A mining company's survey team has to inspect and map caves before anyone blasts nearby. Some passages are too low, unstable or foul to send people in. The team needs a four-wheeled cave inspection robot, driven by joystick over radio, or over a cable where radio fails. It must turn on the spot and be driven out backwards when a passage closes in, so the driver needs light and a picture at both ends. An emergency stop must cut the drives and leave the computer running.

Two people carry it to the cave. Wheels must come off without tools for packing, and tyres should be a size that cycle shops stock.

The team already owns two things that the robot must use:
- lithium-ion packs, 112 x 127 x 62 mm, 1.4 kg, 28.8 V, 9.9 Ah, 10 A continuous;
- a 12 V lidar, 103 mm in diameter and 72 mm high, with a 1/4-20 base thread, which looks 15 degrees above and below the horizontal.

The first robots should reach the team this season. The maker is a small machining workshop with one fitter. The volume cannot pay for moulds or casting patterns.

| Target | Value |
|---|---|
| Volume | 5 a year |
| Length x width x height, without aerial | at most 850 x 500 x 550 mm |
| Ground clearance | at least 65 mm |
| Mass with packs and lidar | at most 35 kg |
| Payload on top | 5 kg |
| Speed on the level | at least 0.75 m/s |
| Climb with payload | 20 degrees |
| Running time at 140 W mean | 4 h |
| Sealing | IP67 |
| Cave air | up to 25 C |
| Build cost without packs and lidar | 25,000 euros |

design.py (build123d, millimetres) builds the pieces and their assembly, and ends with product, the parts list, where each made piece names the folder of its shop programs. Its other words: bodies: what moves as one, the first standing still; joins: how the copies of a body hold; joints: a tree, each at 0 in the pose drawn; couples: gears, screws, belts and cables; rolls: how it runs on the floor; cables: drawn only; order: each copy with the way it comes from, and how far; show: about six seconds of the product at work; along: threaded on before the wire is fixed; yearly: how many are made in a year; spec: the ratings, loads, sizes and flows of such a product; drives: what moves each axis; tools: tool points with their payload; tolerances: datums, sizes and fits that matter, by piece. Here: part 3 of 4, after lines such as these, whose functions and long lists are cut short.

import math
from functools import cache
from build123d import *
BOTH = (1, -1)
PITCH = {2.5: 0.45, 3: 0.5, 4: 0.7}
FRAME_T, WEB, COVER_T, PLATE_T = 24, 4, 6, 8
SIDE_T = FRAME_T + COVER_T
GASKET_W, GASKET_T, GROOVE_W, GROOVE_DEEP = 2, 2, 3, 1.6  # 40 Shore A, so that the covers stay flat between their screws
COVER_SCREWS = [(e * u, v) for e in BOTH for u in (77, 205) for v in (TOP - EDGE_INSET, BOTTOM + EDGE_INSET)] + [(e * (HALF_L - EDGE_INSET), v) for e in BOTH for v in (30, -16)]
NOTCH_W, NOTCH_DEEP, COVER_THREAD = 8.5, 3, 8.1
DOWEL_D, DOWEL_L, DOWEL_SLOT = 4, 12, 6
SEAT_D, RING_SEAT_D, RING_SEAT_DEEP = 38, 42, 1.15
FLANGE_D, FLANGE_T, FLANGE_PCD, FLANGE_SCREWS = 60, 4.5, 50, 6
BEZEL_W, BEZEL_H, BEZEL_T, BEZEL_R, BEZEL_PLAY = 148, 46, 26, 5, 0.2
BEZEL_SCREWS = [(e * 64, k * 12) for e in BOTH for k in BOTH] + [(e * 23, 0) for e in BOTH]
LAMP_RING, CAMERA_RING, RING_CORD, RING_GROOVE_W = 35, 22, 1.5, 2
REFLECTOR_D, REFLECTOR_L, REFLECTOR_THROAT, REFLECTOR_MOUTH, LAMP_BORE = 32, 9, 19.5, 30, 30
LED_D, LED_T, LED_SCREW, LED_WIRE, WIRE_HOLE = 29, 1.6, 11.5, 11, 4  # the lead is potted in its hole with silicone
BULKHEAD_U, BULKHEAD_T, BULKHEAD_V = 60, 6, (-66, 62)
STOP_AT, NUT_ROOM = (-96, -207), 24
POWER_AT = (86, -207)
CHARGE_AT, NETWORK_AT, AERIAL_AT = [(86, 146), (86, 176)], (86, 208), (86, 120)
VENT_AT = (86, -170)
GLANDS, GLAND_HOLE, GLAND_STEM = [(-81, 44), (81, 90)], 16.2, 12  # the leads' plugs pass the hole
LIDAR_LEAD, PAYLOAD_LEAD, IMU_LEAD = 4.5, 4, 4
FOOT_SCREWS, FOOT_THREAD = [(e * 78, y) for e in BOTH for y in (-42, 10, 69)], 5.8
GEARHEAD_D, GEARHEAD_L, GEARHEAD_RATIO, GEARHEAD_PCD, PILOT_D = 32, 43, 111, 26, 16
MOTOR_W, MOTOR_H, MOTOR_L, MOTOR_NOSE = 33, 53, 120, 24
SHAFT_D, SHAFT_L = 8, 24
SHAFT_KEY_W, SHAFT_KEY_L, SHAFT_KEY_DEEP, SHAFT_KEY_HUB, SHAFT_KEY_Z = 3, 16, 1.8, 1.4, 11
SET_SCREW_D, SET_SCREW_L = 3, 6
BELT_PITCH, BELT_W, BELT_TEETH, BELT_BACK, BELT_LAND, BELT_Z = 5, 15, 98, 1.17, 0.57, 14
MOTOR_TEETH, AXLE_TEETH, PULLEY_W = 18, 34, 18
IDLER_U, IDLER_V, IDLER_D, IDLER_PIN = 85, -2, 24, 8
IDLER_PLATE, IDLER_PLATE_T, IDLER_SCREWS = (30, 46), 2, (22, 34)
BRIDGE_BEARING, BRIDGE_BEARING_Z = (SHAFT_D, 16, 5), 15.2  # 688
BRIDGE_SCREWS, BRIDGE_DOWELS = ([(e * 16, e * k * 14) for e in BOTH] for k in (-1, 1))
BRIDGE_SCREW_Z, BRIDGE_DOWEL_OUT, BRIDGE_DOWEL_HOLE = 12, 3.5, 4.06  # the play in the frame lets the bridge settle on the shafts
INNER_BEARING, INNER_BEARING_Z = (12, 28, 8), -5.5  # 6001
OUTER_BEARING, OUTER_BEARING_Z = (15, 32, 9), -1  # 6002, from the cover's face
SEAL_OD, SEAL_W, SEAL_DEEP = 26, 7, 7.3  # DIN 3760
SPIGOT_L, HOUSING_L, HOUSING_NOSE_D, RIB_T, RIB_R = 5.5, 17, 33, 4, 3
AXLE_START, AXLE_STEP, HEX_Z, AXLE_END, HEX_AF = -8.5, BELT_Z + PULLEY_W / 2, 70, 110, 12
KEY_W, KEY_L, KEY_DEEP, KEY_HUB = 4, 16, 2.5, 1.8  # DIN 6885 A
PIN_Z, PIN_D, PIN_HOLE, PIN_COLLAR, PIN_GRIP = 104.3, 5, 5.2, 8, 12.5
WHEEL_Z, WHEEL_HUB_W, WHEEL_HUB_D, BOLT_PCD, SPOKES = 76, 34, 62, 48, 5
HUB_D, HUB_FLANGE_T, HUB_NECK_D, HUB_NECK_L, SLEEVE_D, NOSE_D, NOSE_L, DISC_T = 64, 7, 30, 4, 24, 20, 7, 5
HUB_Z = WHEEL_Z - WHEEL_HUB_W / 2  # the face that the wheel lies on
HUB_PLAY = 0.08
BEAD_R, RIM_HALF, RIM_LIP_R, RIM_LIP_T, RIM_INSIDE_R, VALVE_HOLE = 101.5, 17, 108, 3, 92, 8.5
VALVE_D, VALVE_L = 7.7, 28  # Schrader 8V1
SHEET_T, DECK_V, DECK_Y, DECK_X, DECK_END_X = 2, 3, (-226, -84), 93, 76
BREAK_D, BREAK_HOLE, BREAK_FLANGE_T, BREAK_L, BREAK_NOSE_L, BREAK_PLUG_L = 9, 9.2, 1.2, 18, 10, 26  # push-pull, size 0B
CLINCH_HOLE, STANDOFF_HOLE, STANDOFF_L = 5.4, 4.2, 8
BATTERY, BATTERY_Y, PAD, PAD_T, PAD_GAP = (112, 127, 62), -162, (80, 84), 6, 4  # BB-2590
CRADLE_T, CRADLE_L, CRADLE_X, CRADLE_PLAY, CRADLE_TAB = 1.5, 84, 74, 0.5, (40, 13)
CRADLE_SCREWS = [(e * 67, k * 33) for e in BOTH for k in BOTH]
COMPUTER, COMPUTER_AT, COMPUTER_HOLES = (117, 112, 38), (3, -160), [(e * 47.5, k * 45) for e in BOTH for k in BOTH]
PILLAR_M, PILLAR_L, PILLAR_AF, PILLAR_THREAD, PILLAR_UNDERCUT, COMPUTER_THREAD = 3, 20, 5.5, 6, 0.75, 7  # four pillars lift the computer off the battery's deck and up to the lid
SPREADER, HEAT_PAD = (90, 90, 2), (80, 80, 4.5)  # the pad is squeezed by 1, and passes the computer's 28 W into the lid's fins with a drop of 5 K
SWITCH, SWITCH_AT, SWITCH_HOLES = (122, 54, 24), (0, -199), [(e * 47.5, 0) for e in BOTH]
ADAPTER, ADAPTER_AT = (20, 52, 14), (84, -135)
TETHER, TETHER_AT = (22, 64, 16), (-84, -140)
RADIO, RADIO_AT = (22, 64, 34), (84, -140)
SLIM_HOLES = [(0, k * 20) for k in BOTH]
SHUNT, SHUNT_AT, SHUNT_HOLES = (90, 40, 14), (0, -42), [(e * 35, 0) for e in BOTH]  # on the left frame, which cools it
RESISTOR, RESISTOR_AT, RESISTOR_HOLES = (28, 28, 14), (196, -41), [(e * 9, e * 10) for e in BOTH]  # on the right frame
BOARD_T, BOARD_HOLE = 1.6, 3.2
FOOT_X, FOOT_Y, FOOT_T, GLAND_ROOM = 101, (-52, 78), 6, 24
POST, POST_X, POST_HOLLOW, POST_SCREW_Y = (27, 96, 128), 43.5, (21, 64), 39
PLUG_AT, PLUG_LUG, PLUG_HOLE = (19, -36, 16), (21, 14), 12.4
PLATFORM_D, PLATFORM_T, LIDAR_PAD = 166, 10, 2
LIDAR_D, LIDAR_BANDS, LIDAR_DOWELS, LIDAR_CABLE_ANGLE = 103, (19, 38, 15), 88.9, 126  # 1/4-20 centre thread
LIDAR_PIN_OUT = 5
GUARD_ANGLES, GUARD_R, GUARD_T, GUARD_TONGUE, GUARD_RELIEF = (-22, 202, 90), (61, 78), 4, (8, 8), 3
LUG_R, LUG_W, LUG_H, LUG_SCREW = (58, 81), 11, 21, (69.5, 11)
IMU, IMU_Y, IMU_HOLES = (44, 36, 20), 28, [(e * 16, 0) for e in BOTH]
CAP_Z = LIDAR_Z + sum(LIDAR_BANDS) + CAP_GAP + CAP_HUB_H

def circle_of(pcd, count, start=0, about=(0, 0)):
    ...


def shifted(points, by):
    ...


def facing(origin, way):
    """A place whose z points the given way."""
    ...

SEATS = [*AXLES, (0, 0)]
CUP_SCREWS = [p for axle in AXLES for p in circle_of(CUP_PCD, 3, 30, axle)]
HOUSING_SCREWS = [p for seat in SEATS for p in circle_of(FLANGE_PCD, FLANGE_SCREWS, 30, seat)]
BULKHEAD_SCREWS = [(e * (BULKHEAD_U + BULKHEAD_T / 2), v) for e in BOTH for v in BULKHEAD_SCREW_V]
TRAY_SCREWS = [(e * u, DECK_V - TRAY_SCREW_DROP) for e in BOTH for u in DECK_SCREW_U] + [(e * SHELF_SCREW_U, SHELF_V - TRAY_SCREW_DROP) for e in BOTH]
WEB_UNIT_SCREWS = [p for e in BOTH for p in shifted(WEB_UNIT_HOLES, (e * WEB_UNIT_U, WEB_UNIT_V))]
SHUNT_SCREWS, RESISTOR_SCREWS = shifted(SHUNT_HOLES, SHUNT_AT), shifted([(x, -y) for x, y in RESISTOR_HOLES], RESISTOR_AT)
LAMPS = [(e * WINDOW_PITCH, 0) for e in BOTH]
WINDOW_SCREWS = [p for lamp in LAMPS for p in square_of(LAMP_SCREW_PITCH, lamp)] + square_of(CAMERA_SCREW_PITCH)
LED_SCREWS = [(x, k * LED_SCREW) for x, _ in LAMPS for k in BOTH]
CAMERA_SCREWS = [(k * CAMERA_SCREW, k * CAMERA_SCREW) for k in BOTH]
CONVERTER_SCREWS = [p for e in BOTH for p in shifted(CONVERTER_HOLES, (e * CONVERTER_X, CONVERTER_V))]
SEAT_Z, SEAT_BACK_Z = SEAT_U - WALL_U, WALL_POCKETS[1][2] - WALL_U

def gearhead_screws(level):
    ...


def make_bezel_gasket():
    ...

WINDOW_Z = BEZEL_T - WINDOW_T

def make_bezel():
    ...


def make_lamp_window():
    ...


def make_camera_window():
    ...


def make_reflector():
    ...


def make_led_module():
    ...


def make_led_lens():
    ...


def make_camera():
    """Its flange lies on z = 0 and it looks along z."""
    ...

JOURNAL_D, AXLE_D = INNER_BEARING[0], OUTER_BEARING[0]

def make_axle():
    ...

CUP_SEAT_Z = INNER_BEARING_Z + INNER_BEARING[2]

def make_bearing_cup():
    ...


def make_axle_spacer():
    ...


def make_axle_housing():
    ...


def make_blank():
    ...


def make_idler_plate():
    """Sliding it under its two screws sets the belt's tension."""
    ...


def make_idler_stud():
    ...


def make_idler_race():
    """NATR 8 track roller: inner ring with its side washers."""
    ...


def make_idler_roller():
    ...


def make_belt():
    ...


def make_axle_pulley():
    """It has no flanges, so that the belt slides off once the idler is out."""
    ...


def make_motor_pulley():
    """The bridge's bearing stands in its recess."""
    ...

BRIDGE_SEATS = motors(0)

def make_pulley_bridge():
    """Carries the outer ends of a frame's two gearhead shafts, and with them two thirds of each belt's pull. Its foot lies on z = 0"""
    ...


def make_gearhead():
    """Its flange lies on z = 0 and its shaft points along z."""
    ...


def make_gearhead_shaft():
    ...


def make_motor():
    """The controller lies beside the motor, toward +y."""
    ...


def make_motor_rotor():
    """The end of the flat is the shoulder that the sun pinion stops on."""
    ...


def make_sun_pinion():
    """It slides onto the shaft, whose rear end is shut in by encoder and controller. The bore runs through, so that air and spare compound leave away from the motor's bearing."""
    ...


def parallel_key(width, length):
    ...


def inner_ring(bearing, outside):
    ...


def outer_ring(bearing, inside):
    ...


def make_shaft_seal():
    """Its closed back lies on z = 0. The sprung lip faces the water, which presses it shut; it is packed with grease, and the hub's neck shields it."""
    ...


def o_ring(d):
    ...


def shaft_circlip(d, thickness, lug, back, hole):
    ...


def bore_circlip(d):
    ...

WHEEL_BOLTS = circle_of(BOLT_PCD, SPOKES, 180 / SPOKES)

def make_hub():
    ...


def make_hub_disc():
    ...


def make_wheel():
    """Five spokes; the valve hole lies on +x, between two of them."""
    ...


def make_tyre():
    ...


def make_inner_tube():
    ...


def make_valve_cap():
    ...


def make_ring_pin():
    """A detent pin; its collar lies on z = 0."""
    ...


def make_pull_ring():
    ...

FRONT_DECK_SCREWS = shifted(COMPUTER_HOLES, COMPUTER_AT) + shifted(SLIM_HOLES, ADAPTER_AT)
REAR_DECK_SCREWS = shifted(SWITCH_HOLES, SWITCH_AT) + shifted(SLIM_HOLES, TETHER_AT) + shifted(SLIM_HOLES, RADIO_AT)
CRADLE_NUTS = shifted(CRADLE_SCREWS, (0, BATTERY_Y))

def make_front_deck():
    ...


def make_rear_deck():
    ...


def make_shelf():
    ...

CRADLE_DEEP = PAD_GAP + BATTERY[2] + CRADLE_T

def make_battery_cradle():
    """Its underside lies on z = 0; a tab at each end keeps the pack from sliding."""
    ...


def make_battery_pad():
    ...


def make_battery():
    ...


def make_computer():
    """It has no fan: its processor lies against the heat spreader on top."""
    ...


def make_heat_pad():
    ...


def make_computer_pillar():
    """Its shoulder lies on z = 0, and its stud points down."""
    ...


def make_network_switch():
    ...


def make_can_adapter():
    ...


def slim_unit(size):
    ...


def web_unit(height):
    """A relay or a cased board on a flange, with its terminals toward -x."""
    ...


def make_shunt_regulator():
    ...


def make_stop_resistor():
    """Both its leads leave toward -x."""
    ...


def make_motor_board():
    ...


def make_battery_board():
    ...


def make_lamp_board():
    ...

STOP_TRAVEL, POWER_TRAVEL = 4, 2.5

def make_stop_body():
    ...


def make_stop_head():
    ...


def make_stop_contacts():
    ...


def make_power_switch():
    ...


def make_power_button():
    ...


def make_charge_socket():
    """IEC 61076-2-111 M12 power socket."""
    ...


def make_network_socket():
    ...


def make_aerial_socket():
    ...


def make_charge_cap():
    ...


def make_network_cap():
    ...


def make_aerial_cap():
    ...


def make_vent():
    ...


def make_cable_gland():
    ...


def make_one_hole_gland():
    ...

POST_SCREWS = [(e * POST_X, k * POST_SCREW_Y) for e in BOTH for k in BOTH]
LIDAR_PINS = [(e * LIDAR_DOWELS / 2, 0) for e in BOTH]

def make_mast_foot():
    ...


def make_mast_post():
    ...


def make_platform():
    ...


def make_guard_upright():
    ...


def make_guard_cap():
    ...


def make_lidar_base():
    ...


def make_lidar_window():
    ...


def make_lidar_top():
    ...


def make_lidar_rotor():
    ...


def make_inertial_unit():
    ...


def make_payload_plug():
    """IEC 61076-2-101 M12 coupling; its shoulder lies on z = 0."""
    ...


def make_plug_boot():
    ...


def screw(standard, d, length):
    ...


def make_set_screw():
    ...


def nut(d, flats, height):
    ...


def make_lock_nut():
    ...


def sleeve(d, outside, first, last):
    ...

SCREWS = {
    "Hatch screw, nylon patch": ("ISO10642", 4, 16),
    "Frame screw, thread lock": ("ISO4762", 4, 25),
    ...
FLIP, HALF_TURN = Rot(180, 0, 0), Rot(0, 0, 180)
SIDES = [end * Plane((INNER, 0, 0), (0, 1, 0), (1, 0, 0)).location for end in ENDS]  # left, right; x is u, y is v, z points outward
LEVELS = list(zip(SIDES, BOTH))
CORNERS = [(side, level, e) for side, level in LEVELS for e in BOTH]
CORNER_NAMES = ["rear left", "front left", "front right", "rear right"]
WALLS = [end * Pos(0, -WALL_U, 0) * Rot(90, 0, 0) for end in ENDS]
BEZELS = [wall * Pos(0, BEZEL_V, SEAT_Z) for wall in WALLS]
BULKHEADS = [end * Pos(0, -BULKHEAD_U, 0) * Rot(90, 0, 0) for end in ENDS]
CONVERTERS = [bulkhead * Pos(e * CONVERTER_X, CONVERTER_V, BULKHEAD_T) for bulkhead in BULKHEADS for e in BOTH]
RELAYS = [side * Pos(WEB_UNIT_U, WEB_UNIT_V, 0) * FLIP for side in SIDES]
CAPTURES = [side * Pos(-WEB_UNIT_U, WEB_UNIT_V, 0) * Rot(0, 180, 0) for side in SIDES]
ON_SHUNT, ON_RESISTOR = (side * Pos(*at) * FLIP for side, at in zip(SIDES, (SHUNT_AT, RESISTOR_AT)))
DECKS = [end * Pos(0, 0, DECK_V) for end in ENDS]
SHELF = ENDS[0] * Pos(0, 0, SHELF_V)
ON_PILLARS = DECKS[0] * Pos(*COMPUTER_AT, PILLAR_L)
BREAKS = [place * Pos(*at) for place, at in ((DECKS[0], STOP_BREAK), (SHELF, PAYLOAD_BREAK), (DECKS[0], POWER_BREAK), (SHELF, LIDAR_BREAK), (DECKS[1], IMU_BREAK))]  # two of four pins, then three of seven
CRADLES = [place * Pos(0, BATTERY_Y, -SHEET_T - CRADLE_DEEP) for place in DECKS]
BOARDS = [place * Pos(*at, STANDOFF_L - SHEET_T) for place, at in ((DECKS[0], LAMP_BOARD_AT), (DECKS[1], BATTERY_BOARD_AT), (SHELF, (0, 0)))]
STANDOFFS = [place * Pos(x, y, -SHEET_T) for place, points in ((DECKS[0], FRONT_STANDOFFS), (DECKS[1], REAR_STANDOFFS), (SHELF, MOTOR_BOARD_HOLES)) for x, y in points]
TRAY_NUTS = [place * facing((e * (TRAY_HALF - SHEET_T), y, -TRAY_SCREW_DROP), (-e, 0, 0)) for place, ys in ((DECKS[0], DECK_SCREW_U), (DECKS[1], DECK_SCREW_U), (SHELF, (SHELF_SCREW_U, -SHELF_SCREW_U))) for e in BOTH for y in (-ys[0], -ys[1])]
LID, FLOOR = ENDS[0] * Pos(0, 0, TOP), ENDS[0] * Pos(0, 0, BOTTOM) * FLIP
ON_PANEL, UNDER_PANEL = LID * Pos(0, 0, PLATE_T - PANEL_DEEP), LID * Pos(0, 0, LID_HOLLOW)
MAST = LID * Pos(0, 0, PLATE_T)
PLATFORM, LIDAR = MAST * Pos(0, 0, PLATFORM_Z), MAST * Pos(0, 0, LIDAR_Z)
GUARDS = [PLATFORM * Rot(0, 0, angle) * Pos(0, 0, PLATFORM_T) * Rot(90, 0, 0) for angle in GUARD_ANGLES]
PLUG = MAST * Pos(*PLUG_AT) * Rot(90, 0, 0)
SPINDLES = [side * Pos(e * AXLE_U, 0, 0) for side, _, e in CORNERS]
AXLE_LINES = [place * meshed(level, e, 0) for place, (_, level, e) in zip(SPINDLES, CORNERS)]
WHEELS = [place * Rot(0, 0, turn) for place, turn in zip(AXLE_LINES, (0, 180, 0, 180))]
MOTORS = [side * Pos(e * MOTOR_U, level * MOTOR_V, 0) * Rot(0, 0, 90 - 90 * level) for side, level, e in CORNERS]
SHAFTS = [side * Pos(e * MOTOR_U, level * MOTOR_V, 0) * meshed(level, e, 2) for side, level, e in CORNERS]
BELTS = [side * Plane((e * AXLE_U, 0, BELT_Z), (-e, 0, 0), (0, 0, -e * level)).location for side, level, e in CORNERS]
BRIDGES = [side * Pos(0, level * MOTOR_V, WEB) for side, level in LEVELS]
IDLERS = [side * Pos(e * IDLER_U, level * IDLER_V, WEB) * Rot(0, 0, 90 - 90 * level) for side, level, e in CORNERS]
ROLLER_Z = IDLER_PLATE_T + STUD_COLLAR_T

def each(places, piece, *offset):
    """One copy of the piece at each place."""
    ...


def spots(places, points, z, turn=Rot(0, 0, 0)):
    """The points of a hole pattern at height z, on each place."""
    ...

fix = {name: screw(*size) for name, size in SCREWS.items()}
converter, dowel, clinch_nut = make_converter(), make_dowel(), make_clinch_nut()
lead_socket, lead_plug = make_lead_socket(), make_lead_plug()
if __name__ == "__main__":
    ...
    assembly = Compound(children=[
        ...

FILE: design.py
        *each(spots(SIDES, BULKHEAD_SCREWS, WEB), fix["Bulkhead screw, thread lock"]),  # Bulkhead screw, thread lock
        *each(spots(SIDES, COVER_SCREWS, SIDE_T - NOTCH_DEEP), fix["Cover screw, nylon patch"]),  # Cover screw, nylon patch
        *each(BEZELS, make_bezel()),  # Bezel
        *each(BEZELS, make_bezel_gasket(), GROOVE_DEEP - GASKET_T),  # Bezel gasket
        *each(spots(BEZELS, LAMPS, WINDOW_Z), make_lamp_window()),  # Lamp window
        *each(BEZELS, make_camera_window(), WINDOW_Z),  # Camera window
        *each(spots(BEZELS, LAMPS, WINDOW_Z - RING_SEAT_DEEP / 2), o_ring(LAMP_RING)),  # Lamp O-ring
        *each(BEZELS, o_ring(CAMERA_RING), WINDOW_Z - RING_SEAT_DEEP / 2),  # Camera O-ring
        *each(spots(BEZELS, LAMPS, WINDOW_Z - REFLECTOR_L), make_reflector()),  # Reflector
        *each(spots(BEZELS, LAMPS, 0), make_led_module()),  # LED module
        *each(spots(BEZELS, LAMPS, LED_T), make_led_lens()),  # LED lens
        *each(BEZELS, make_camera(), SEAT_BACK_Z - SEAT_Z),  # Camera
        *each(spots(BEZELS, BEZEL_SCREWS, SEAT_BACK_Z - SEAT_Z, FLIP), fix["Bezel screw"]),  # Bezel screw
        *each(spots(BEZELS, WINDOW_SCREWS, BEZEL_T), fix["Window screw"]),  # Window screw
        *each(spots(BEZELS, LED_SCREWS, LED_T) + spots(BEZELS, CAMERA_SCREWS, SEAT_BACK_Z - SEAT_Z - 2, FLIP), fix["Lamp screw, nylon patch"]),  # Lamp screw, nylon patch
        *each(MOTORS, make_motor()),  # Motor
        *each(MOTORS, make_motor_rotor()),  # Motor rotor
        *each(MOTORS, make_sun_pinion()),  # Sun pinion
        *each(MOTORS, make_gearhead()),  # Gearhead
        *each(SHAFTS, make_gearhead_shaft()),  # Gearhead shaft
        *each([p for side, level in LEVELS for p in spots([side], gearhead_screws(level), WEB)], fix["Gearhead screw, thread lock"]),  # Gearhead screw, thread lock
        *each(SHAFTS, parallel_key(SHAFT_KEY_W, SHAFT_KEY_L), Plane((SHAFT_D / 2 - SHAFT_KEY_DEEP, 0, SHAFT_KEY_Z), (0, 0, 1), (1, 0, 0)).location),  # Gearhead key
        *each(SHAFTS, make_motor_pulley(), BELT_Z),  # Motor pulley
        *each(SHAFTS, make_set_screw(), facing((SHAFT_D / 2 - SHAFT_KEY_DEEP + SHAFT_KEY_W + SET_SCREW_L, 0, BELT_Z), (1, 0, 0))),  # Set screw, thread lock
        *each(BELTS, make_belt()),  # Belt
        *each(BRIDGES, make_pulley_bridge()),  # Pulley bridge
        *each(spots(BRIDGES, BRIDGE_DOWELS, -BRIDGE_DOWEL_OUT), dowel),  # Bridge dowel
        *each(spots(BRIDGES, BRIDGE_SEATS, BRIDGE_BEARING_Z), outer_ring(BRIDGE_BEARING, 10.7)),  # Bridge bearing outer ring
        *each(spots(BRIDGES, BRIDGE_SEATS, BRIDGE_BEARING_Z), inner_ring(BRIDGE_BEARING, 10.6)),  # Bridge bearing inner ring
        *each(spots(BRIDGES, BRIDGE_SCREWS, BRIDGE_SCREW_Z), fix["Bridge screw, thread lock"]),  # Bridge screw, thread lock
        *each(IDLERS, make_idler_plate()),  # Idler plate
        *each(IDLERS, make_idler_stud(), IDLER_PLATE_T),  # Idler stud
        *each(IDLERS, make_idler_race(), ROLLER_Z),  # Idler race
        *each(IDLERS, make_idler_roller(), ROLLER_Z),  # Idler roller
        *each(IDLERS, shaft_circlip(IDLER_PIN, 0.8, 3.2, 1.5, 1.2), ROLLER_Z + BELT_W + 0.05),  # Idler circlip
        *each(IDLERS, fix["Stud screw, thread lock"], FLIP),  # Stud screw, thread lock
        *each(spots(IDLERS, [(0, -v - IDLER_V) for v in IDLER_SCREWS], IDLER_PLATE_T), fix["Idler screw, thread lock"]),  # Idler screw, thread lock
        *each(SPINDLES, make_bearing_cup()),  # Bearing cup
        *each(spots(SIDES, CUP_SCREWS, WEB), fix["Cup screw, thread lock"]),  # Cup screw, thread lock
        *each(SPINDLES, outer_ring(INNER_BEARING, 17.2), INNER_BEARING_Z),  # Cup bearing outer ring
        *each(SPINDLES, inner_ring(INNER_BEARING, 17.1), INNER_BEARING_Z),  # Cup bearing inner ring
        *each(SPINDLES, bore_circlip(INNER_BEARING[1]), INNER_BEARING_Z - 1.25),  # Bore circlip
        *each(AXLE_LINES, make_axle()),  # Axle
        *each(AXLE_LINES, shaft_circlip(JOURNAL_D, 1, 3.3, 1.8, 1.7), INNER_BEARING_Z - 1.05),  # Axle circlip
        *each(AXLE_LINES, make_axle_spacer(), CUP_SEAT_Z),  # Axle spacer
        *each(AXLE_LINES, parallel_key(KEY_W, KEY_L), Plane((JOURNAL_D / 2 - KEY_DEEP, 0, BELT_Z), (0, 0, 1), (1, 0, 0)).location),  # Key
        *each(AXLE_LINES, make_axle_pulley(), BELT_Z),  # Axle pulley
        *each(SPINDLES, make_axle_housing(), SIDE_T),  # Axle housing
        *each(SPINDLES, outer_ring(OUTER_BEARING, 20.5), SIDE_T + OUTER_BEARING_Z),  # Housing bearing outer ring
        *each(SPINDLES, inner_ring(OUTER_BEARING, 20.4), SIDE_T + OUTER_BEARING_Z),  # Housing bearing inner ring
        *each(SPINDLES, bore_circlip(OUTER_BEARING[1]), SIDE_T + OUTER_BEARING_Z - 1.25),  # Housing circlip
        *each(SPINDLES, make_shaft_seal(), SIDE_T + HOUSING_L - SEAL_DEEP),  # Shaft seal
        *each(SIDES, make_blank(), SIDE_T),  # Blank
        *each(spots(SIDES, SEATS, SIDE_T - RING_SEAT_DEEP / 2), o_ring(SEAT_D)),  # Flange O-ring
        *each(spots(SIDES, HOUSING_SCREWS, SIDE_T + FLANGE_T), fix["Flange screw, thread lock"]),  # Flange screw, thread lock
        *each(WHEELS, make_hub(), HUB_Z),  # Hub
        *each(WHEELS, make_wheel(), WHEEL_Z),  # Wheel
        *each(WHEELS, make_hub_disc(), HUB_Z + WHEEL_HUB_W),  # Hub disc
        *each(spots(WHEELS, WHEEL_BOLTS, HUB_Z + WHEEL_HUB_W + DISC_T), fix["Wheel screw, thread lock"]),  # Wheel screw, thread lock
        *each(WHEELS, make_tyre(), WHEEL_Z),  # Tyre
        *each(WHEELS, make_inner_tube(), WHEEL_Z),  # Inner tube
        *each(WHEELS, make_valve_cap(), facing((BEAD_R - VALVE_L, 0, WHEEL_Z), (-1, 0, 0))),  # Valve cap

        *each(WHEELS, make_ring_pin(), Plane(((HEX_AF - HUB_PLAY) / 2, 0, PIN_Z), (0, 1, 0), (1, 0, 0)).location),  # Ring pin
        *each(WHEELS, make_pull_ring(), Plane(((HEX_AF - HUB_PLAY) / 2, 0, PIN_Z), (0, 1, 0), (1, 0, 0)).location),  # Pull ring
        DECKS[0] * make_front_deck(),  # Front deck-1
        DECKS[1] * make_rear_deck(),  # Rear deck-1
        SHELF * make_shelf(),  # Shelf-1
        *each(TRAY_NUTS + spots(DECKS, CRADLE_NUTS, 0), clinch_nut),  # Clinch nut
        *each(STANDOFFS, sleeve(3, STANDOFF_HOLE, 0, STANDOFF_L)),  # Standoff
        *each(spots(SIDES, TRAY_SCREWS, WEB), fix["Tray screw, thread lock"]),  # Tray screw, thread lock
        *each(CRADLES, make_battery_cradle()),  # Battery cradle
        *each(CRADLES, make_battery(), CRADLE_T),  # Battery
        *each(CRADLES, make_battery_pad(), CRADLE_DEEP - PAD_T),  # Battery pad
        *each(spots(CRADLES, CRADLE_SCREWS, CRADLE_DEEP - CRADLE_T, FLIP), fix["Cradle screw, thread lock"]),  # Cradle screw, thread lock
        ON_PILLARS * make_computer(),  # Computer-1
        *each(spots([ON_PILLARS], COMPUTER_HOLES, 0, FLIP), make_computer_pillar()),  # Computer pillar, thread lock
        ON_PILLARS * Pos(0, 0, COMPUTER[2] + SPREADER[2]) * make_heat_pad(),  # Thermal pad-1
        DECKS[0] * Pos(*ADAPTER_AT) * make_can_adapter(),  # CAN adapter-1
        DECKS[1] * Pos(*SWITCH_AT) * make_network_switch(),  # Network switch-1
        DECKS[1] * Pos(*TETHER_AT) * slim_unit(TETHER),  # Tether modem-1
        DECKS[1] * Pos(*RADIO_AT) * slim_unit(RADIO),  # Radio-1
        *each(spots(DECKS[:1], FRONT_DECK_SCREWS, -SHEET_T, FLIP) + spots(DECKS[1:], REAR_DECK_SCREWS, -SHEET_T, FLIP), fix["Unit screw, nylon patch"]),  # Unit screw, nylon patch
        BOARDS[0] * make_lamp_board(),  # Lamp board-1
        BOARDS[1] * make_battery_board(),  # Battery board-1
        BOARDS[2] * make_motor_board(),  # Motor board-1
        *each(STANDOFFS, fix["Board screw, nylon patch"], STANDOFF_L + BOARD_T),  # Board screw, nylon patch
        *each(BREAKS[:2], lead_socket),  # Lead socket, 4 pins
        *each(BREAKS[2:], lead_socket),  # Lead socket, 7 pins
        *each(BREAKS[:2], lead_plug, BREAK_FLANGE_T),  # Lead plug, 4 pins
        *each(BREAKS[2:], lead_plug, BREAK_FLANGE_T),  # Lead plug, 7 pins
        *each(BREAKS, nut(BREAK_D, 11, 2), -SHEET_T - 2),  # Panel nut M9
        RELAYS[0] * web_unit(25),  # Main relay-1
        RELAYS[1] * web_unit(23),  # Drive relay-1
        *each(CAPTURES, web_unit(21)),  # Capture unit
        *each(spots(SIDES, WEB_UNIT_SCREWS, -4, FLIP), fix["Relay screw, thread lock"]),  # Relay screw, thread lock
        ON_SHUNT * make_shunt_regulator(),  # Shunt regulator-1
        *each(spots(SIDES[:1], SHUNT_SCREWS, WEB), fix["Regulator screw, thread lock"]),  # Regulator screw, thread lock
        ON_RESISTOR * make_stop_resistor(),  # Stop resistor-1
        *each(spots([ON_RESISTOR], RESISTOR_HOLES, 2), fix["Resistor screw, thread lock"]),  # Resistor screw, thread lock
        *each([CONVERTERS[0], CONVERTERS[1]], converter),  # Converter 12 V
        CONVERTERS[2] * converter,  # Converter 24 V-1
        CONVERTERS[3] * converter,  # Converter 5 V-1
        *each(spots(BULKHEADS, CONVERTER_SCREWS, BULKHEAD_T + 2.5), fix["Converter screw, thread lock"]),  # Converter screw, thread lock
        ON_PANEL * Pos(*STOP_AT) * make_stop_body(),  # Stop button body-1
        ON_PANEL * Pos(*STOP_AT) * make_stop_head(),  # Stop button head-1
        ON_PANEL * Pos(*STOP_AT) * make_stop_contacts(),  # Stop button contacts-1
        UNDER_PANEL * Pos(*STOP_AT) * sleeve(16, 20, -4, 0),  # Stop button nut-1
        ON_PANEL * Pos(*POWER_AT) * make_power_switch(),  # Power switch-1
        ON_PANEL * Pos(*POWER_AT) * make_power_button(),  # Power button-1
        *each(spots([ON_PANEL], CHARGE_AT, 0), make_charge_socket()),  # Charge socket
        ON_PANEL * Pos(*NETWORK_AT) * make_network_socket(),  # Network socket-1
        ON_PANEL * Pos(*AERIAL_AT) * make_aerial_socket(),  # Aerial socket-1
        *each(spots([ON_PANEL], CHARGE_AT, 0), make_charge_cap()),  # Charge cap
        ON_PANEL * Pos(*NETWORK_AT) * make_network_cap(),  # Network cap-1
        ON_PANEL * Pos(*AERIAL_AT) * make_aerial_cap(),  # Aerial cap-1
        ON_PANEL * Pos(*VENT_AT) * make_vent(),  # Vent-1
        *each(spots([UNDER_PANEL], [POWER_AT, *CHARGE_AT], 0, FLIP), nut(16, 19, 3)),  # Panel nut M16
        UNDER_PANEL * Pos(*NETWORK_AT) * FLIP * nut(20, 23, 3),  # Panel nut M20-1
        UNDER_PANEL * Pos(*VENT_AT) * FLIP * nut(12, 15, 3),  # Panel nut M12-1
        UNDER_PANEL * Pos(*AERIAL_AT) * FLIP * nut(6.35, 8, 2),  # Aerial nut-1
        MAST * Pos(*GLANDS[0]) * make_cable_gland(),  # Cable gland-1
        MAST * Pos(*GLANDS[1]) * make_one_hole_gland(),  # One-hole cable gland-1
        *each(spots([LID], GLANDS, 0, FLIP), nut(16, 19, 3)),  # Gland nut
        MAST * make_mast_foot(),  # Mast foot-1
        *each(spots([MAST], FOOT_SCREWS, FOOT_T), fix["Foot screw, nylon patch"]),  # Foot screw, nylon patch
        *each(spots([MAST], [(e * POST_X, 0) for e in BOTH], FOOT_T), make_mast_post()),  # Mast post
        *each(spots([MAST], POST_SCREWS, FOOT_T, FLIP) + spots([PLATFORM], POST_SCREWS, 0), sleeve(4, 5, -8, 0)),  # Insert
        *each(spots([MAST], POST_SCREWS, 0, FLIP), fix["Post screw, nylon patch"]),  # Post screw, nylon patch
        PLATFORM * make_platform(),  # Platform-1
        *each(spots([PLATFORM], POST_SCREWS, PLATFORM_T), fix["Platform screw, nylon patch"]),  # Platform screw, nylon patch
        *each(spots([LIDAR], LIDAR_PINS, LIDAR_PIN_OUT - DOWEL_L), dowel),  # Lidar dowel
        LIDAR * make_lidar_base(),  # Lidar base-1
        LIDAR * make_lidar_window(),  # Lidar window-1
        LIDAR * make_lidar_top(),  # Lidar top-1
        LIDAR * make_lidar_rotor(),  # Lidar rotor-1
        PLATFORM * FLIP * screw("ISO7380", 6.35, 19),  # Lidar screw, nylon patch-1
        PLATFORM * Pos(0, IMU_Y, 0) * Rot(0, 180, 0) * make_inertial_unit(),  # Inertial unit-1
        *each(spots([PLATFORM], shifted(IMU_HOLES, (0, IMU_Y)), 4), fix["Sensor screw, nylon patch"]),  # Sensor screw, nylon patch
        *each(GUARDS, make_guard_upright(), Pos(GUARD_R[0], 0, -GUARD_T / 2)),  # Guard upright
        *each([GUARDS[0] * Pos(*LUG_SCREW), GUARDS[1] * Pos(*LUG_SCREW) * FLIP, GUARDS[2] * Pos(*LUG_SCREW)], fix["Guard screw"], LUG_W / 2),  # Guard screw
        *each([GUARDS[0] * Pos(*LUG_SCREW) * FLIP, GUARDS[1] * Pos(*LUG_SCREW), GUARDS[2] * Pos(*LUG_SCREW) * FLIP], make_lock_nut(), LUG_W / 2),  # Guard nut
        MAST * Pos(0, 0, CAP_Z) * make_guard_cap(),  # Guard cap-1
        PLUG * make_payload_plug(),  # Payload plug-1
        PLUG * Pos(0, 0, -PLUG_LUG[1]) * make_plug_boot(),  # Plug boot-1
    ])


def made(folder, material, finish):
    return {"folder": folder, "material": material, "finish": finish}


def bought(name, material, finish, grams, **more):
    return {"bought": name, "material": material, "finish": finish, "grams": grams, **more}


def thread(male, d, pitch, start, end):
    return {"male": male, "d": d, "pitch": pitch, "from": list(start), "to": list(end)}


def base_threads(holes, deep=5):
    return [thread(False, 3, PITCH[3], (x, y, 0), (x, y, deep)) for x, y in holes]


def stem(d, pitch, length):
    return [thread(True, d, pitch, (0, 0, 0), (0, 0, -length))]


def eye(d, pitch, height):
    return [thread(False, d, pitch, (0, 0, 0), (0, 0, height))]


def copies(name, first, last=None):
    return [f"{name}-{k}" for k in range(first, (last or first) + 1)]


def batch(name, size, k):
    """The k-th run of so many copies, counted from 1."""
    return copies(name, size * (k - 1) + 1, size * k)


def point(place, *offset):
    return [round(c, 2) for c in (place * Pos(*offset or (0, 0, 0))).position]


ALUMINIUM, SHEET, STAINLESS = "aluminium 6061-T6", "aluminium 5052-H32", "stainless steel 303"
DRIVE = "brushless servo motor 60 W, 54 mNm, 12000 rpm, 12 to 50 V, with encoder and CAN position controller"
GEARHEAD_UNIT = "planetary gearbox 32 mm, 111:1, three stages, 6 N m, with 8 mm keyed shaft"
LIDAR_UNIT = "16-channel lidar 12 V 8 W, with brushless spindle motor and encoder"
TYRE_UNIT = "pneumatic tyre 12 1/2 x 2 1/4 (54-203), knobby, with inner tube and valve"
LED_UNIT = "LED module 12 V 5 W on a metal-core board, with regulator and lens"
STOP_UNIT = "emergency stop button 16 mm, 26 mm head, twist release, 1 NC, IP67"
POWER_UNIT = "panel push button 16 mm, latching, flush, 3 A, lit 24 V, IP67"
BREAK_UNITS = {pins: f"push-pull circular connector size 0B, keyed, {pins} pins, {amps} A, panel socket with its cable plug" for pins, amps in ((4, 7), (7, 2.5))}
PIN_UNIT = "detent pin 5 x 12.5 with ring, stainless, 12 kN double shear"
ROLLER_UNIT = "track roller bearing NATR 8 PP, 8 x 24 x 15"
SCREW_FINISH = {"Cover screw, nylon patch": "blackened steel", "Foot screw, nylon patch": "blackened steel", "Platform screw, nylon patch": "blackened steel"}

PIECES = {
    "Left frame": made("left_frame", ALUMINIUM, "aluminium"),
    "Right frame": made("right_frame", ALUMINIUM, "aluminium"),
    "End wall": made("end_wall", ALUMINIUM, "aluminium"),
    "Bulkhead": made("bulkhead", ALUMINIUM, "aluminium"),
    "Side cover": made("side_cover", ALUMINIUM, "aluminium"),
    "Lid": made("lid", ALUMINIUM, "aluminium"),
    "Floor": made("floor", ALUMINIUM, "aluminium"),
    "Hatch gasket": made("hatch_gasket", "rubber EPDM", "black rubber"),
    "Cover gasket": made("cover_gasket", "rubber EPDM", "black rubber"),
    "Bezel gasket": made("bezel_gasket", "rubber EPDM", "black rubber"),
    "Bezel": made("bezel", "acetal (POM)", "#e6dfd0 plastic"),
    "Lamp window": made("lamp_window", "PC", "clear"),
    "Camera window": made("camera_window", "PC", "clear"),
    "Reflector": made("reflector", ALUMINIUM, "polished aluminium"),
    "Idler plate": made("idler_plate", "stainless steel 304", "stainless steel"),
    "Idler stud": made("idler_stud", STAINLESS, "stainless steel"),
    "Bearing cup": made("bearing_cup", ALUMINIUM, "aluminium"),
    "Axle": made("axle", "stainless steel 420", "stainless steel"),  # bar as sold, +QT800 (yield 600 MPa); the seal's track is hardened, then ground
    "Axle spacer": made("axle_spacer", STAINLESS, "stainless steel"),
    "Axle housing": made("axle_housing", ALUMINIUM, "aluminium"),
    "Blank": made("blank", ALUMINIUM, "aluminium"),
    "Hub": made("hub", ALUMINIUM, "aluminium"),
    "Hub disc": made("hub_disc", ALUMINIUM, "aluminium"),
    "Wheel": made("wheel", "PA12", "black plastic"),
    "Front deck": made("front_deck", SHEET, "aluminium"),
    "Rear deck": made("rear_deck", SHEET, "aluminium"),
    "Shelf": made("shelf", SHEET, "aluminium"),
    "Battery cradle": made("battery_cradle", SHEET, "aluminium"),
    "Battery pad": made("battery_pad", "foam", "black foam"),
    "Lamp board": made("lamp_board", "FR4", "green plastic"),
    "Battery board": made("battery_board", "FR4", "green plastic"),
    "Motor board": made("motor_board", "FR4", "green plastic"),
    "Mast foot": made("mast_foot", "PETG", "black plastic"),
    "Mast post": made("mast_post", "PETG", "black plastic"),
    "Platform": made("platform", "PETG", "black plastic"),
    "Guard upright": made("guard_upright", "PC", "clear"),
    "Guard cap": made("guard_cap", "PETG", "black plastic"),
    "Pulley bridge": made("pulley_bridge", ALUMINIUM, "aluminium"),
    "Tether anchor": made("tether_anchor", ALUMINIUM, "aluminium"),
    "Motor": bought(DRIVE, "aluminium", "black paint", 468, threads=[thread(True, MOTOR_NOSE, 0.5, (0, 0, -GEARHEAD_L), (0, 0, 4 - GEARHEAD_L))]),
    "Motor rotor": bought(DRIVE, "steel", "steel", 60),
    "Sun pinion": bought(GEARHEAD_UNIT, "steel", "steel", 6),
    "Gearhead": bought(GEARHEAD_UNIT, "stainless steel", "stainless steel", 164, threads=[thread(False, MOTOR_NOSE, 0.5, (0, 0, -GEARHEAD_L), (0, 0, 5 - GEARHEAD_L))] + [thread(False, 3, PITCH[3], (x, y, 0), (x, y, -5)) for x, y in circle_of(GEARHEAD_PCD, 4, 45)]),
    "Gearhead shaft": bought(GEARHEAD_UNIT, "steel", "steel", 28),
    "Motor pulley": bought("timing pulley GT3 5M, 18 teeth, 15 mm belt, bore 8, keyway, no hub, counterbored 20.5", "steel", "blackened steel", 56, threads=[thread(False, SET_SCREW_D, PITCH[SET_SCREW_D], (SHAFT_D / 2 + SHAFT_KEY_HUB, 0, 0), (11.5, 0, 0))]),
    "Axle pulley": bought("timing pulley GT3 5M, 34 teeth, 15 mm belt, bore 12, keyway, no hub, no flanges", "aluminium 6061", "aluminium", 93),
    "Belt": bought("timing belt GT3 5M, 5 mm pitch, 15 wide, endless, 490 long, 98 teeth", "rubber", "black rubber", 28, flexible=True),
    "Idler race": bought(ROLLER_UNIT, "bearing steel", "steel", 11),
    "Idler roller": bought(ROLLER_UNIT, "bearing steel", "steel", 30),
    "Idler circlip": bought("shaft circlip DIN 471 8 x 0.8, groove 7.6 x 0.9", "spring steel", "blackened spring steel", 0.2),
    "Axle circlip": bought("shaft circlip DIN 471 12 x 1, groove 11.5 x 1.1", "spring steel", "blackened spring steel", 0.5),
    "Bore circlip": bought("bore circlip DIN 472 28 x 1.2, groove 29.4 x 1.3", "spring steel", "blackened spring steel", 1.8),
    "Housing circlip": bought("bore circlip DIN 472 32 x 1.2, groove 33.7 x 1.3", "spring steel", "blackened spring steel", 2.2),
    "Key": bought("parallel key DIN6885 A 4 x 4 x 16, steel C45", "steel C45", "bright steel", 1.9),
    "Gearhead key": bought("parallel key DIN6885 A 3 x 3 x 16, steel C45", "steel C45", "bright steel", 1.1),
    "Cup bearing outer ring": {"bought": "BEARING 6001"},
    "Cup bearing inner ring": {"bought": "BEARING 6001"},
    "Housing bearing outer ring": {"bought": "BEARING 6002"},
    "Housing bearing inner ring": {"bought": "BEARING 6002"},
    "Bridge bearing outer ring": {"bought": "BEARING 688"},
    "Bridge bearing inner ring": {"bought": "BEARING 688"},
    "Shaft seal": bought("rotary shaft seal 15 x 26 x 7, type AS, nbr, stainless spring", "rubber", "black rubber", 5.5),
    "Flange O-ring": {"bought": f"ORING {SEAT_D}x{RING_CORD}"},
    "Lamp O-ring": {"bought": f"ORING {LAMP_RING}x{RING_CORD}", "material": "silicone", "finish": "light grey rubber"},
    "Camera O-ring": {"bought": f"ORING {CAMERA_RING}x{RING_CORD}", "material": "silicone", "finish": "light grey rubber"},
    "Tyre": bought(TYRE_UNIT, "rubber", "#332c28 rubber", 380),
    "Inner tube": bought(TYRE_UNIT, "butyl rubber", "black rubber", 95, flexible=True, threads=[thread(True, VALVE_D, 0.794, (BEAD_R - VALVE_L + 8, 0, 0), (BEAD_R - VALVE_L, 0, 0))]),
    "Valve cap": bought("valve cap 8V1", "brass", "nickel", 2, threads=eye(VALVE_D, 0.794, -6)),
    "Ring pin": bought(PIN_UNIT, "stainless steel 304", "stainless steel", 5.5),
    "Pull ring": bought(PIN_UNIT, "stainless steel 304", "stainless steel", 0.9),
    "LED module": bought(LED_UNIT, "aluminium", "white paint", 4),
    "LED lens": bought(LED_UNIT, "acrylic", "clear", 3),
    "Camera": bought("wide-angle camera head 720p, 5 V 1 W", "aluminium", "black paint", 25),
    "Capture unit": bought("camera capture board in a flanged case, Ethernet, 5 V 4 W", "aluminium", "dark grey paint", 55),
    "Battery": bought("lithium-ion battery BB-2590, 28.8 V 9.9 Ah, 294 Wh, 10 A, 18 A for 5 s, with protection, thermistor and SMBus", "ABS", "#6b6a4a plastic", 1400),
    "Computer": bought("fanless embedded computer 12 V 28 W, conduction-cooled through its heat spreader, -20 to 70 C", "aluminium", "dark grey paint", 480, threads=base_threads(COMPUTER_HOLES, COMPUTER_THREAD)),
    "Computer pillar, thread lock": bought("male-female hexagon standoff M3 x 20 + 6, 5.5 across flats, brass", "brass", "brass", 4.45, threads=[thread(True, PILLAR_M, PITCH[PILLAR_M], (0, 0, -PILLAR_UNDERCUT), (0, 0, -PILLAR_THREAD)), thread(False, PILLAR_M, PITCH[PILLAR_M], (0, 0, PILLAR_L), (0, 0, PILLAR_L - PILLAR_THREAD))]),
    "Thermal pad": bought("thermal gap pad 80 x 80 x 4.5, 5 W/mK, 30 Shore 00, tacky on one side", "silicone", "light grey rubber", 85),
    "CAN adapter": bought("USB-to-CAN adapter 5 V 0.5 W, with 120 ohm terminator", "ABS", "blue plastic", 25, threads=base_threads(SLIM_HOLES)),
    "Network switch": bought("Ethernet switch, 7 ports, one with a fused 12 V injector, 5 V 3 W", "aluminium", "#27456b paint", 140, threads=base_threads(SWITCH_HOLES)),
    "Tether modem": bought("tether interface board in a case, Ethernet, 24 V 2 W", "ABS", "grey plastic", 35, threads=base_threads(SLIM_HOLES)),
    "Radio": bought("900 MHz Ethernet radio 24 V 6 W, with a lead to an outside antenna", "aluminium", "white paint", 80, threads=base_threads(SLIM_HOLES)),
    "Main relay": bought("power relay 40 A, coil 24 to 33 V DC with diode", "PA6", "black plastic", 70),
    "Drive relay": bought("changeover power relay 40 A, 60 V DC, with arc magnet, coil 24 to 33 V DC with diode", "PBT", "black plastic", 85),
    "Shunt regulator": bought("shunt regulator for servo drives, 35 V, 100 W on a heat sink, with its resistor", "aluminium", "black paint", 110, threads=base_threads(SHUNT_HOLES)),
    "Stop resistor": bought("wirewound resistor 1.5 ohm 25 W in an aluminium case, with leads", "aluminium", "#c9a03c paint", 16),
    "Converter 12 V": bought("isolated DC-DC converter, quarter brick, 18 to 36 V in, 12 V 150 W", "aluminium", "black paint", 65),
    "Converter 24 V": bought("isolated DC-DC converter, quarter brick, 18 to 36 V in, 24 V 100 W", "aluminium", "black paint", 65),
    "Converter 5 V": bought("isolated DC-DC converter, quarter brick, 18 to 36 V in, 5 V 50 W", "aluminium", "black paint", 65),
    "Stop button body": bought(STOP_UNIT, "PA6", "#c9a03c plastic", 5, threads=stem(16, 1, 9.5)),
    "Stop button head": bought(STOP_UNIT, "PA6", "#b8282a plastic", 6),
    "Stop button contacts": bought(STOP_UNIT, "PA6", "grey plastic", 5),
    "Stop button nut": bought(STOP_UNIT, "PA6", "grey plastic", 1.5, threads=eye(16, 1, -4)),
    "Power switch": bought(POWER_UNIT, "stainless steel 304", "stainless steel", 14, threads=stem(16, 1, 15)),
    "Power button": bought(POWER_UNIT, "stainless steel 304", "stainless steel", 2.3),
    "Charge socket": bought("circular connector M12 power, 4 pins, panel, 60 V 12 A, IP67, with its seal", "brass, nickel plated", "nickel", 16, threads=[*stem(16, 1, 15), thread(False, 12, 1, (0, 0, 4), (0, 0, -5))]),
    "Network socket": bought("RJ-45 panel socket M20, IP67, with its seal", "PA6", "black plastic", 12, threads=[*stem(20, 1, 17), thread(True, 21, 1, (0, 0, 2.5), (0, 0, 6))]),
    "Aerial socket": bought("SMA bulkhead antenna socket, IP67, with its seal", "brass, nickel plated", "nickel", 4, threads=[*stem(6.35, 0.706, 10), thread(True, 6.35, 0.706, (0, 0, 1.5), (0, 0, 7))]),
    "Charge cap": bought("screw cap for an M12 socket, IP67, with its seal", "PA6", "black plastic", 1.5, threads=[thread(True, 12, 1, (0, 0, 4), (0, 0, -2))]),
    "Network cap": bought("screw cap for the RJ-45 panel socket, IP67, with its seal", "PA6", "black plastic", 2, threads=[thread(False, 21, 1, (0, 0, 2.5), (0, 0, 6.5))]),
    "Aerial cap": bought("screw cap for an SMA socket, IP67, with its seal", "brass, nickel plated", "nickel", 1.5, threads=[thread(False, 6.35, 0.706, (0, 0, 2), (0, 0, 7))]),  # the whip aerial takes its place in the field
    "Vent": bought("membrane vent plug M12, IP67, with its seal", "PA6", "black plastic", 2, threads=stem(12, 1, 9)),
    "Panel nut M16": bought("panel nut M16 x 1", "brass, nickel plated", "nickel", 2.8, threads=eye(16, 1, 3)),
    "Panel nut M20": bought("panel nut M20 x 1", "brass, nickel plated", "nickel", 3.5, threads=eye(20, 1, 3)),
    "Panel nut M12": bought("panel nut M12 x 1", "brass, nickel plated", "nickel", 2, threads=eye(12, 1, 3)),
    **{f"Lead socket, {pins} pins": bought(unit, "brass, nickel plated", "nickel", 6, threads=stem(BREAK_D, 0.6, BREAK_L - 4)) for pins, unit in BREAK_UNITS.items()},
    **{f"Lead plug, {pins} pins": bought(unit, "brass, nickel plated", "nickel", 10) for pins, unit in BREAK_UNITS.items()},
    "Panel nut M9": bought("panel nut M9 x 0.6", "brass, nickel plated", "nickel", 0.7, threads=eye(BREAK_D, 0.6, 2)),
    "Aerial nut": bought("panel nut 1/4-36", "brass, nickel plated", "nickel", 0.4, threads=eye(6.35, 0.706, 2)),
    "Cable gland": bought(f"split cable gland M16 for leads with plugs, two-hole insert for {LIDAR_LEAD} and {PAYLOAD_LEAD} mm, IP67, with its seal", "PA6", "black plastic", 5, threads=stem(16, 1.5, GLAND_STEM)),
    "One-hole cable gland": bought(f"split cable gland M16 for leads with plugs, one-hole insert for {IMU_LEAD} mm, IP67, with its seal", "PA6", "black plastic", 5, threads=stem(16, 1.5, GLAND_STEM)),
    "Gland nut": bought("panel nut M16 x 1.5", "brass, nickel plated", "nickel", 2.8, threads=eye(16, 1.5, 3)),
    "Lidar base": bought(LIDAR_UNIT, "aluminium", "aluminium", 300, threads=eye(6.35, 1.27, 8)),
    "Lidar window": bought(LIDAR_UNIT, "PC", "#14231f plastic", 40),
    "Lidar top": bought(LIDAR_UNIT, "aluminium", "aluminium", 130),
    "Lidar rotor": bought(LIDAR_UNIT, "aluminium", "black paint", 360),
    "Lidar screw, nylon patch": bought("button head screw 1/4-20 x 3/4, stainless", "stainless steel 304", "stainless steel", 6, threads=stem(6.35, 1.27, 19)),
    "Inertial unit": bought("inertial unit with satellite receiver, USB, 5 V 0.7 W", "aluminium", "orange paint", 55, threads=base_threads(IMU_HOLES)),
    "Payload plug": bought("circular connector M12 A, 4 pins, bulkhead coupling, 4 A, IP67", "brass, nickel plated", "nickel", 24, threads=stem(12, 1, PLUG_LUG[1] + 8)),
    "Plug boot": bought("cable boot for a circular connector, M12 x 1", "PA6", "#3d4f4b plastic", 8, threads=eye(12, 1, -9)),
    "Cover dowel": {"bought": f"ISO2338 {DOWEL_D}x{DOWEL_L}", "material": STAINLESS, "finish": "stainless steel"},
    "Bridge dowel": {"bought": f"ISO2338 {DOWEL_D}x{DOWEL_L}", "material": STAINLESS, "finish": "stainless steel"},
    "Lidar dowel": {"bought": f"ISO2338 {DOWEL_D}x{DOWEL_L}", "material": STAINLESS, "finish": "stainless steel"},
    "Clinch nut": {"bought": "CLINCH M4"},
    "Standoff": {"bought": f"STANDOFF M3x{STANDOFF_L}"},
    "Insert": {"bought": "INSERT M4x8"},
    "Guard nut": {"bought": "ISO10511 M3", "material": "stainless steel 304", "finish": "stainless steel"},
    "Set screw, thread lock": {"bought": f"ISO4026 M{SET_SCREW_D}x{SET_SCREW_L}"},
    **{name: {"bought": f"{standard} M{d}x{length}", "material": "stainless steel 304", "finish": SCREW_FINISH.get(name, "stainless steel")} for name, (standard, d, length) in SCREWS.items()},
}

BELT_RATIO = AXLE_TEETH / MOTOR_TEETH
MOTOR_TORQUE, EFFICIENCY, WHEEL_RPM = 0.054, 0.66, 55
RATED = round(MOTOR_TORQUE * GEARHEAD_RATIO * BELT_RATIO * EFFICIENCY, 1)
PEAK = 11  # the controller keeps the gearhead to its 6 N m
FRAMES, TRAYS = ["Left frame-1", "Right frame-1"], ["Front deck-1", "Rear deck-1", "Shelf-1"]
STANDOFF_RUNS = [(1, 4), (5, 10), (11, 16)]
LEAD_SOCKETS, LEAD_PLUGS = (copies(f"Lead {half}, 4 pins", 1, 2) + copies(f"Lead {half}, 7 pins", 1, 3) for half in ("socket", "plug"))
X, Y, Z = [1, 0, 0], [0, 1, 0], [0, 0, 1]

bodies = {"hull": ["Left frame-1"], "lidar rotor": ["Lidar rotor-1"], "stop head": ["Stop button head-1"], "power button": ["Power button-1"]}
joints = [
    {"name": "lidar", "type": "hinge", "on": "hull", "moves": "lidar rotor", "at": point(LIDAR, 0, 0, sum(LIDAR_BANDS) / 2), "axis": Z},
    {"name": "stop", "type": "slide", "on": "hull", "moves": "stop head", "at": point(ON_PANEL, *STOP_AT, 14), "axis": [0, 0, -1], "range": [0, STOP_TRAVEL]},  # it latches, and a twist frees it
    {"name": "power", "type": "slide", "on": "hull", "moves": "power button", "at": point(ON_PANEL, *POWER_AT, 1), "axis": [0, 0, -1], "range": [0, POWER_TRAVEL]},
]
couples, drives = [], []
joins = [
    *[[frame, wall, "glue"] for frame in FRAMES for wall in copies("End wall", 1, 2)],  # polyurethane sealant in the seam: it seals, and the screws hold
    *[[dowel, FRAMES[k // 2], "press"] for k, dowel in enumerate(copies("Cover dowel", 1, 4))],
    *[[dowel, f"Pulley bridge-{k // 2 + 1}", "press"] for k, dowel in enumerate(copies("Bridge dowel", 1, 4))],
    *[[dowel, "Platform-1", "glue"] for dowel in copies("Lidar dowel", 1, 2)],  # the epoxy sets with the lidar in place
    *[[clinch, (TRAYS + TRAYS)[k // 4], "press"] for k, clinch in enumerate(copies("Clinch nut", 1, 20))],
    *[[standoff, tray, "press"] for tray, run in zip(TRAYS, STANDOFF_RUNS) for standoff in copies("Standoff", *run)],
    *[[insert, f"Mast post-{k // 2 % 2 + 1}", "press"] for k, insert in enumerate(copies("Insert", 1, 8))],  # knurled, and melted in
    *[[upright, "Guard cap-1", "glue"] for upright in copies("Guard upright", 1, 3)],
    *[[f"Battery pad-{k}", TRAYS[k - 1], "glue"] for k in (1, 2)],
    ["Thermal pad-1", "Computer-1", "glue"],  # its tacky side; the lid lifts off the dry one
    *[[f"Hatch gasket-{k}", hatch, "glue"] for k, hatch in enumerate(("Lid-1", "Floor-1"), 1)],  # contact adhesive in the groove's floor keeps each gasket in while the hull is open
    *[[f"Cover gasket-{k}", frame, "glue"] for k, frame in enumerate(FRAMES, 1)],
]
for k, corner in enumerate(CORNER_NAMES, 1):
    wheel, shaft, rotor, idler = (f"{corner} {part}" for part in ("wheel", "gearhead", "rotor", "idler"))
    turning = ("Axle", "Axle circlip", "Axle spacer", "Key", "Axle pulley", "Cup bearing inner ring", "Housing bearing inner ring", "Hub", "Wheel", "Hub disc", "Tyre", "Inner tube", "Valve cap", "Ring pin", "Pull ring")
    bodies[wheel] = [f"{name}-{k}" for name in turning] + batch("Wheel screw, thread lock", SPOKES, k)
    bodies[shaft] = [f"Gearhead shaft-{k}", f"Gearhead key-{k}", f"Motor pulley-{k}", f"Set screw, thread lock-{k}", f"Bridge bearing inner ring-{k}"]
    bodies[rotor], bodies[idler] = [f"Motor rotor-{k}", f"Sun pinion-{k}"], [f"Idler roller-{k}"]
    for name, place in ((wheel, SPINDLES), (shaft, MOTORS), (rotor, MOTORS), (idler, IDLERS)):
        joints.append({"name": name, "type": "hinge", "on": "hull", "moves": name, "at": point(place[k - 1]), "axis": X})
    couples += [
        {"follows": shaft, "drive": wheel, "ratio": BELT_RATIO, "between": [f"Motor pulley-{k}", f"Axle pulley-{k}"], "belt": f"Belt-{k}"},
        {"follows": idler, "drive": wheel, "between": [f"Idler roller-{k}", f"Axle pulley-{k}"], "belt": f"Belt-{k}", "crossed": True},
        {"follows": rotor, "drive": shaft, "ratio": GEARHEAD_RATIO, "between": [f"Sun pinion-{k}", f"Gearhead shaft-{k}"], "unit": True},
    ]
    drives.append({"joint": wheel, "by": [f"Motor-{k}", f"Motor rotor-{k}"], "rated": RATED, "peak": PEAK, "speed": 6 * WHEEL_RPM})
    joins += [
        [f"Cup bearing outer ring-{k}", f"Bearing cup-{k}", "press"],
        [f"Cup bearing inner ring-{k}", f"Axle-{k}", "press"],  # a js5 push fit, located by spacer and circlip
        [f"Housing bearing outer ring-{k}", f"Axle housing-{k}", "press"],
        [f"Housing bearing inner ring-{k}", f"Axle-{k}", "press"],  # an h6 push fit: it floats, and comes off with the cover
        [f"Bridge bearing outer ring-{k}", f"Pulley bridge-{(k + 1) // 2}", "press"],  # the inner ring slides on the shaft, so that the bridge lifts off by hand
        [f"Motor pulley-{k}", f"Gearhead shaft-{k}", "glue"],  # retaining compound in bore and keyway, 5 MPa at peak torque; warmed, it yields to a puller
        [f"Axle pulley-{k}", f"Axle-{k}", "glue"],  # likewise, 3 MPa
        [f"Shaft seal-{k}", f"Axle housing-{k}", "press"],
        [f"Ring pin-{k}", f"Axle-{k}", "snap"],
        [f"LED lens-{k}", f"LED module-{k}", "glue"],
        [f"Sun pinion-{k}", f"Motor rotor-{k}", "glue"],  # the flat drives; retaining compound, on degreased faces, holds the pinion on and cures before the gearhead goes over it
        [f"Axle circlip-{k}", f"Axle-{k}", "snap"],
        [f"Bore circlip-{k}", f"Bearing cup-{k}", "snap"],
        [f"Housing circlip-{k}", f"Axle housing-{k}", "snap"],
        [f"Idler circlip-{k}", f"Idler stud-{k}", "snap"],
        [f"Tyre-{k}", f"Wheel-{k}", "press"],  # 1.5 bar of air presses the beads into the rim
    ]
drives.append({"joint": "lidar", "by": ["Lidar base-1", "Lidar rotor-1"], "rated": 0.02, "peak": 0.05, "speed": 3600})


def put(names, way=None, travel=0):
    names = [names] if isinstance(names, str) else names
    return {"put": names, "from": way, "travel": travel} if way else {"put": names}


def way(place, *local):
    """A direction of a place, in the product's frame; its z if none is given."""
    return [round(c, 4) for c in (place * Pos(*local or Z)).position - place.position]


def back(direction):
    return [-c for c in direction]


def group(name, *steps):
    return {"group": name, "steps": list(steps)}


def frame_steps(s):
    """A side frame with its bearing cups, dowels, relay and capture unit."""
    out, steps = way(SIDES[s - 1]), []
    for k in (2 * s - 1, 2 * s):
        steps += [
            put(f"Bearing cup-{k}", back(out), 20),
            put(batch("Cup screw, thread lock", 3, k), out, 35),
            put([f"Cup bearing outer ring-{k}", f"Cup bearing inner ring-{k}"], back(out), 20),
            put(f"Bore circlip-{k}", back(out), 15),
        ]
    units = [("Main relay-1", "Drive relay-1")[s - 1], f"Capture unit-{s}"]
    if s == 2:
        steps += [put("Stop resistor-1", back(out), 20), put(copies("Resistor screw, thread lock", 1, 2), back(out), 25)]
    return group(f"side {s}", put(FRAMES[s - 1]), *steps, put(batch("Cover dowel", 2, s), out, 15), put(units, back(out), 20), put(batch("Relay screw, thread lock", 4, s), back(out), 35))


def wall_steps(k):
    """An end wall with its lamps, bezel, windows and camera."""
    out = way(WALLS[k - 1])
    return [
        group(f"bezel {k}", put(f"Bezel-{k}"), put(f"Bezel gasket-{k}", back(out), 10)),
        group(
            f"end {k}",
            put(f"End wall-{k}"),
            *[put([f"LED module-{n}", f"LED lens-{n}"], out, 30) for n in (2 * k - 1, 2 * k)],
            put(batch("Lamp screw, nylon patch", 4, k), out, 30),
            put(f"@bezel {k}", out, 30),
            put(batch("Bezel screw", 6, k), back(out), 40),
            put(f"Camera-{k}", back(out), 55),
            put(batch("Lamp screw, nylon patch", 2, 4 + k), back(out), 35),
            put(batch("Reflector", 2, k), out, 20),
            put([*batch("Lamp O-ring", 2, k), f"Camera O-ring-{k}"], out, 10),
            put([*batch("Lamp window", 2, k), f"Camera window-{k}"], out, 10),
            put(batch("Window screw", 12, k), out, 15),
        ),
    ]


def bulkhead_steps(k, converters):
    out = way(BULKHEADS[k - 1])
    return group(f"bulkhead {k}", put(f"Bulkhead-{k}"), put(converters, out, 20), put(batch("Converter screw, thread lock", 4, k), out, 25))


def tray_steps(k, circuit, breaks, units=()):
    """A deck or the shelf, with its nuts, standoffs, sockets, board and bought units."""
    place, nuts, run = (*DECKS, SHELF)[k - 1], batch("Clinch nut", 4, k), STANDOFF_RUNS[k - 1]
    steps = [put(TRAYS[k - 1]), put(nuts[:2], way(place, -1, 0, 0), 10), put(nuts[2:], way(place, 1, 0, 0), 10), put(copies("Standoff", *run), back(Z), 15)]
    if units:
        steps += [put(batch("Clinch nut", 4, 3 + k), Z, 10), *[put(unit, Z, 20) for unit in units], put(batch("Unit screw, nylon patch", 6, k), back(Z), 25), put(f"Battery pad-{k}", back(Z), 25)]
    steps += [put([LEAD_SOCKETS[n - 1] for n in breaks], Z, 25), put([f"Panel nut M9-{n}" for n in breaks], back(Z), 25)]
    return group(f"tray {k}", *steps, put(circuit, Z, 45), put(copies("Board screw, nylon patch", *run), Z, 45))


def motor_steps(k):
    out = way(MOTORS[k - 1])
    unit = group(f"motor {k}", put([f"Motor-{k}", f"Motor rotor-{k}"]), put(f"Sun pinion-{k}", out, 15), put([f"Gearhead-{k}", f"Gearhead shaft-{k}"], out, 35), put(f"Gearhead key-{k}", way(SHAFTS[k - 1], *X), 5))
    return [unit, {"put": [f"@motor {k}"], "path": [[-(SHAFT_L + 3) * c for c in out], [0, 0, 140 * CORNERS[k - 1][1]]]}, put(batch("Gearhead screw, thread lock", 4, k), out, 35)]


def drive_steps(k):
    """An axle with its pulley, then the motor's pulley, the belt and the idler."""
    out = way(SPINDLES[k - 1])
    return [
        group(f"axle {k}", put(f"Axle-{k}"), put(f"Key-{k}", way(AXLE_LINES[k - 1], *X), 10), put(f"Axle pulley-{k}", back(out), 35), put(f"Axle spacer-{k}", back(out), 20)),
        put(f"@axle {k}", out, 45),
        put(f"Axle circlip-{k}", back(out), 10),
        put(f"Motor pulley-{k}", out, 30),
        put(f"Set screw, thread lock-{k}", way(SHAFTS[k - 1], *X), 14),
        {"put": [f"Belt-{k}"], "in_place": "wound"},  # endless: hooked round the motor pulley and slid onto the axle's
        group(f"idler {k}", put(f"Idler plate-{k}"), put(f"Idler stud-{k}", out, 10), put(f"Stud screw, thread lock-{k}", back(out), 15), put([f"Idler race-{k}", f"Idler roller-{k}"], out, 20), put(f"Idler circlip-{k}", out, 10)),
        put(f"@idler {k}", out, 35),
        put(batch("Idler screw, thread lock", 2, k), out, 30),
    ]

def bridge_steps(s):
    out = way(SIDES[s - 1])
    bearings = [put([f"Bridge bearing outer ring-{k}", f"Bridge bearing inner ring-{k}"], back(out), 25) for k in (2 * s - 1, 2 * s)]
    return [
        group(f"bridge {s}", put(f"Pulley bridge-{s}"), *bearings, put(batch("Bridge dowel", 2, s), back(out), 15)),
        put(f"@bridge {s}", out, 35),
        put(batch("Bridge screw, thread lock", 2, s), out, 30),
    ]


def cover_steps(s):
    out, steps = way(SIDES[s - 1]), []
    for k in (2 * s - 1, 2 * s):
        bearing = [f"Housing bearing outer ring-{k}", f"Housing bearing inner ring-{k}"]
        steps += [group(f"housing {k}", put(f"Axle housing-{k}"), put(bearing, back(out), 20), put(f"Housing circlip-{k}", back(out), 15), put(f"Shaft seal-{k}", out, 15)), put(f"@housing {k}", out, 95)]
    return [
        put(f"Cover gasket-{s}", out, 95),
        put(f"Side cover-{s}", out, 95),
        put(batch("Cover screw, nylon patch", 12, s), out, 20),
        put(batch("Flange O-ring", 3, s), out, 90),
        *steps,
        put(f"Blank-{s}", out, 15),
        put(batch("Flange screw, thread lock", 18, s), out, 30),
    ]


def battery_steps(k):
    return [put(f"Battery-{k}", back(Z), 80), put(f"Battery cradle-{k}", back(Z), 80), put(batch("Cradle screw, thread lock", 4, k), back(Z), 80)]


def wheel_steps(k):
    out = way(WHEELS[k - 1])
    return [
        group(f"wheel {k}", put(f"Wheel-{k}"), {"put": [f"Tyre-{k}", f"Inner tube-{k}"], "in_place": "opened"}, put(f"Valve cap-{k}", way(WHEELS[k - 1], -1, 0, 0), 8), put(f"Hub-{k}", back(out), 65), put(f"Hub disc-{k}", out, 25), put(batch("Wheel screw, thread lock", SPOKES, k), out, 55)),
        put(f"@wheel {k}", out, 70),
        put([f"Ring pin-{k}", f"Pull ring-{k}"], way(WHEELS[k - 1], *X), 30),
    ]


order = [
    frame_steps(1), frame_steps(2), *wall_steps(1), *wall_steps(2),
    bulkhead_steps(1, copies("Converter 12 V", 1, 2)), bulkhead_steps(2, ["Converter 24 V-1", "Converter 5 V-1"]),
    put("@side 1"),
    put("@end 1", back(X), 40), put("@end 2", back(X), 40), put("@bulkhead 1", back(X), 40), put("@bulkhead 2", back(X), 40),
    put("@side 2", back(X), 40),
    *[put(batch("Frame screw, thread lock", 6, s) + batch("Bulkhead screw, thread lock", 4, s), way(SIDES[s - 1]), 40) for s in (1, 2)],
    *[put(batch("Ear screw", 2, k), way(WALLS[k - 1]), 30) for k in (1, 2)],
    put(copies("Nose screw, nylon patch", 1, 2), back(Y), 20), put("Tether anchor-1", Y, 15), put(copies("Anchor screw, thread lock", 1, 2), Y, 30),
    *[step for k in range(1, 5) for step in motor_steps(k)],
    put("Shunt regulator-1", back(Z), 60), put(copies("Regulator screw, thread lock", 1, 2), X, 35),
    group("computer", put("Computer-1"), put(copies("Computer pillar, thread lock", 1, 4), back(Z), 10), put("Thermal pad-1", Z, 10)),
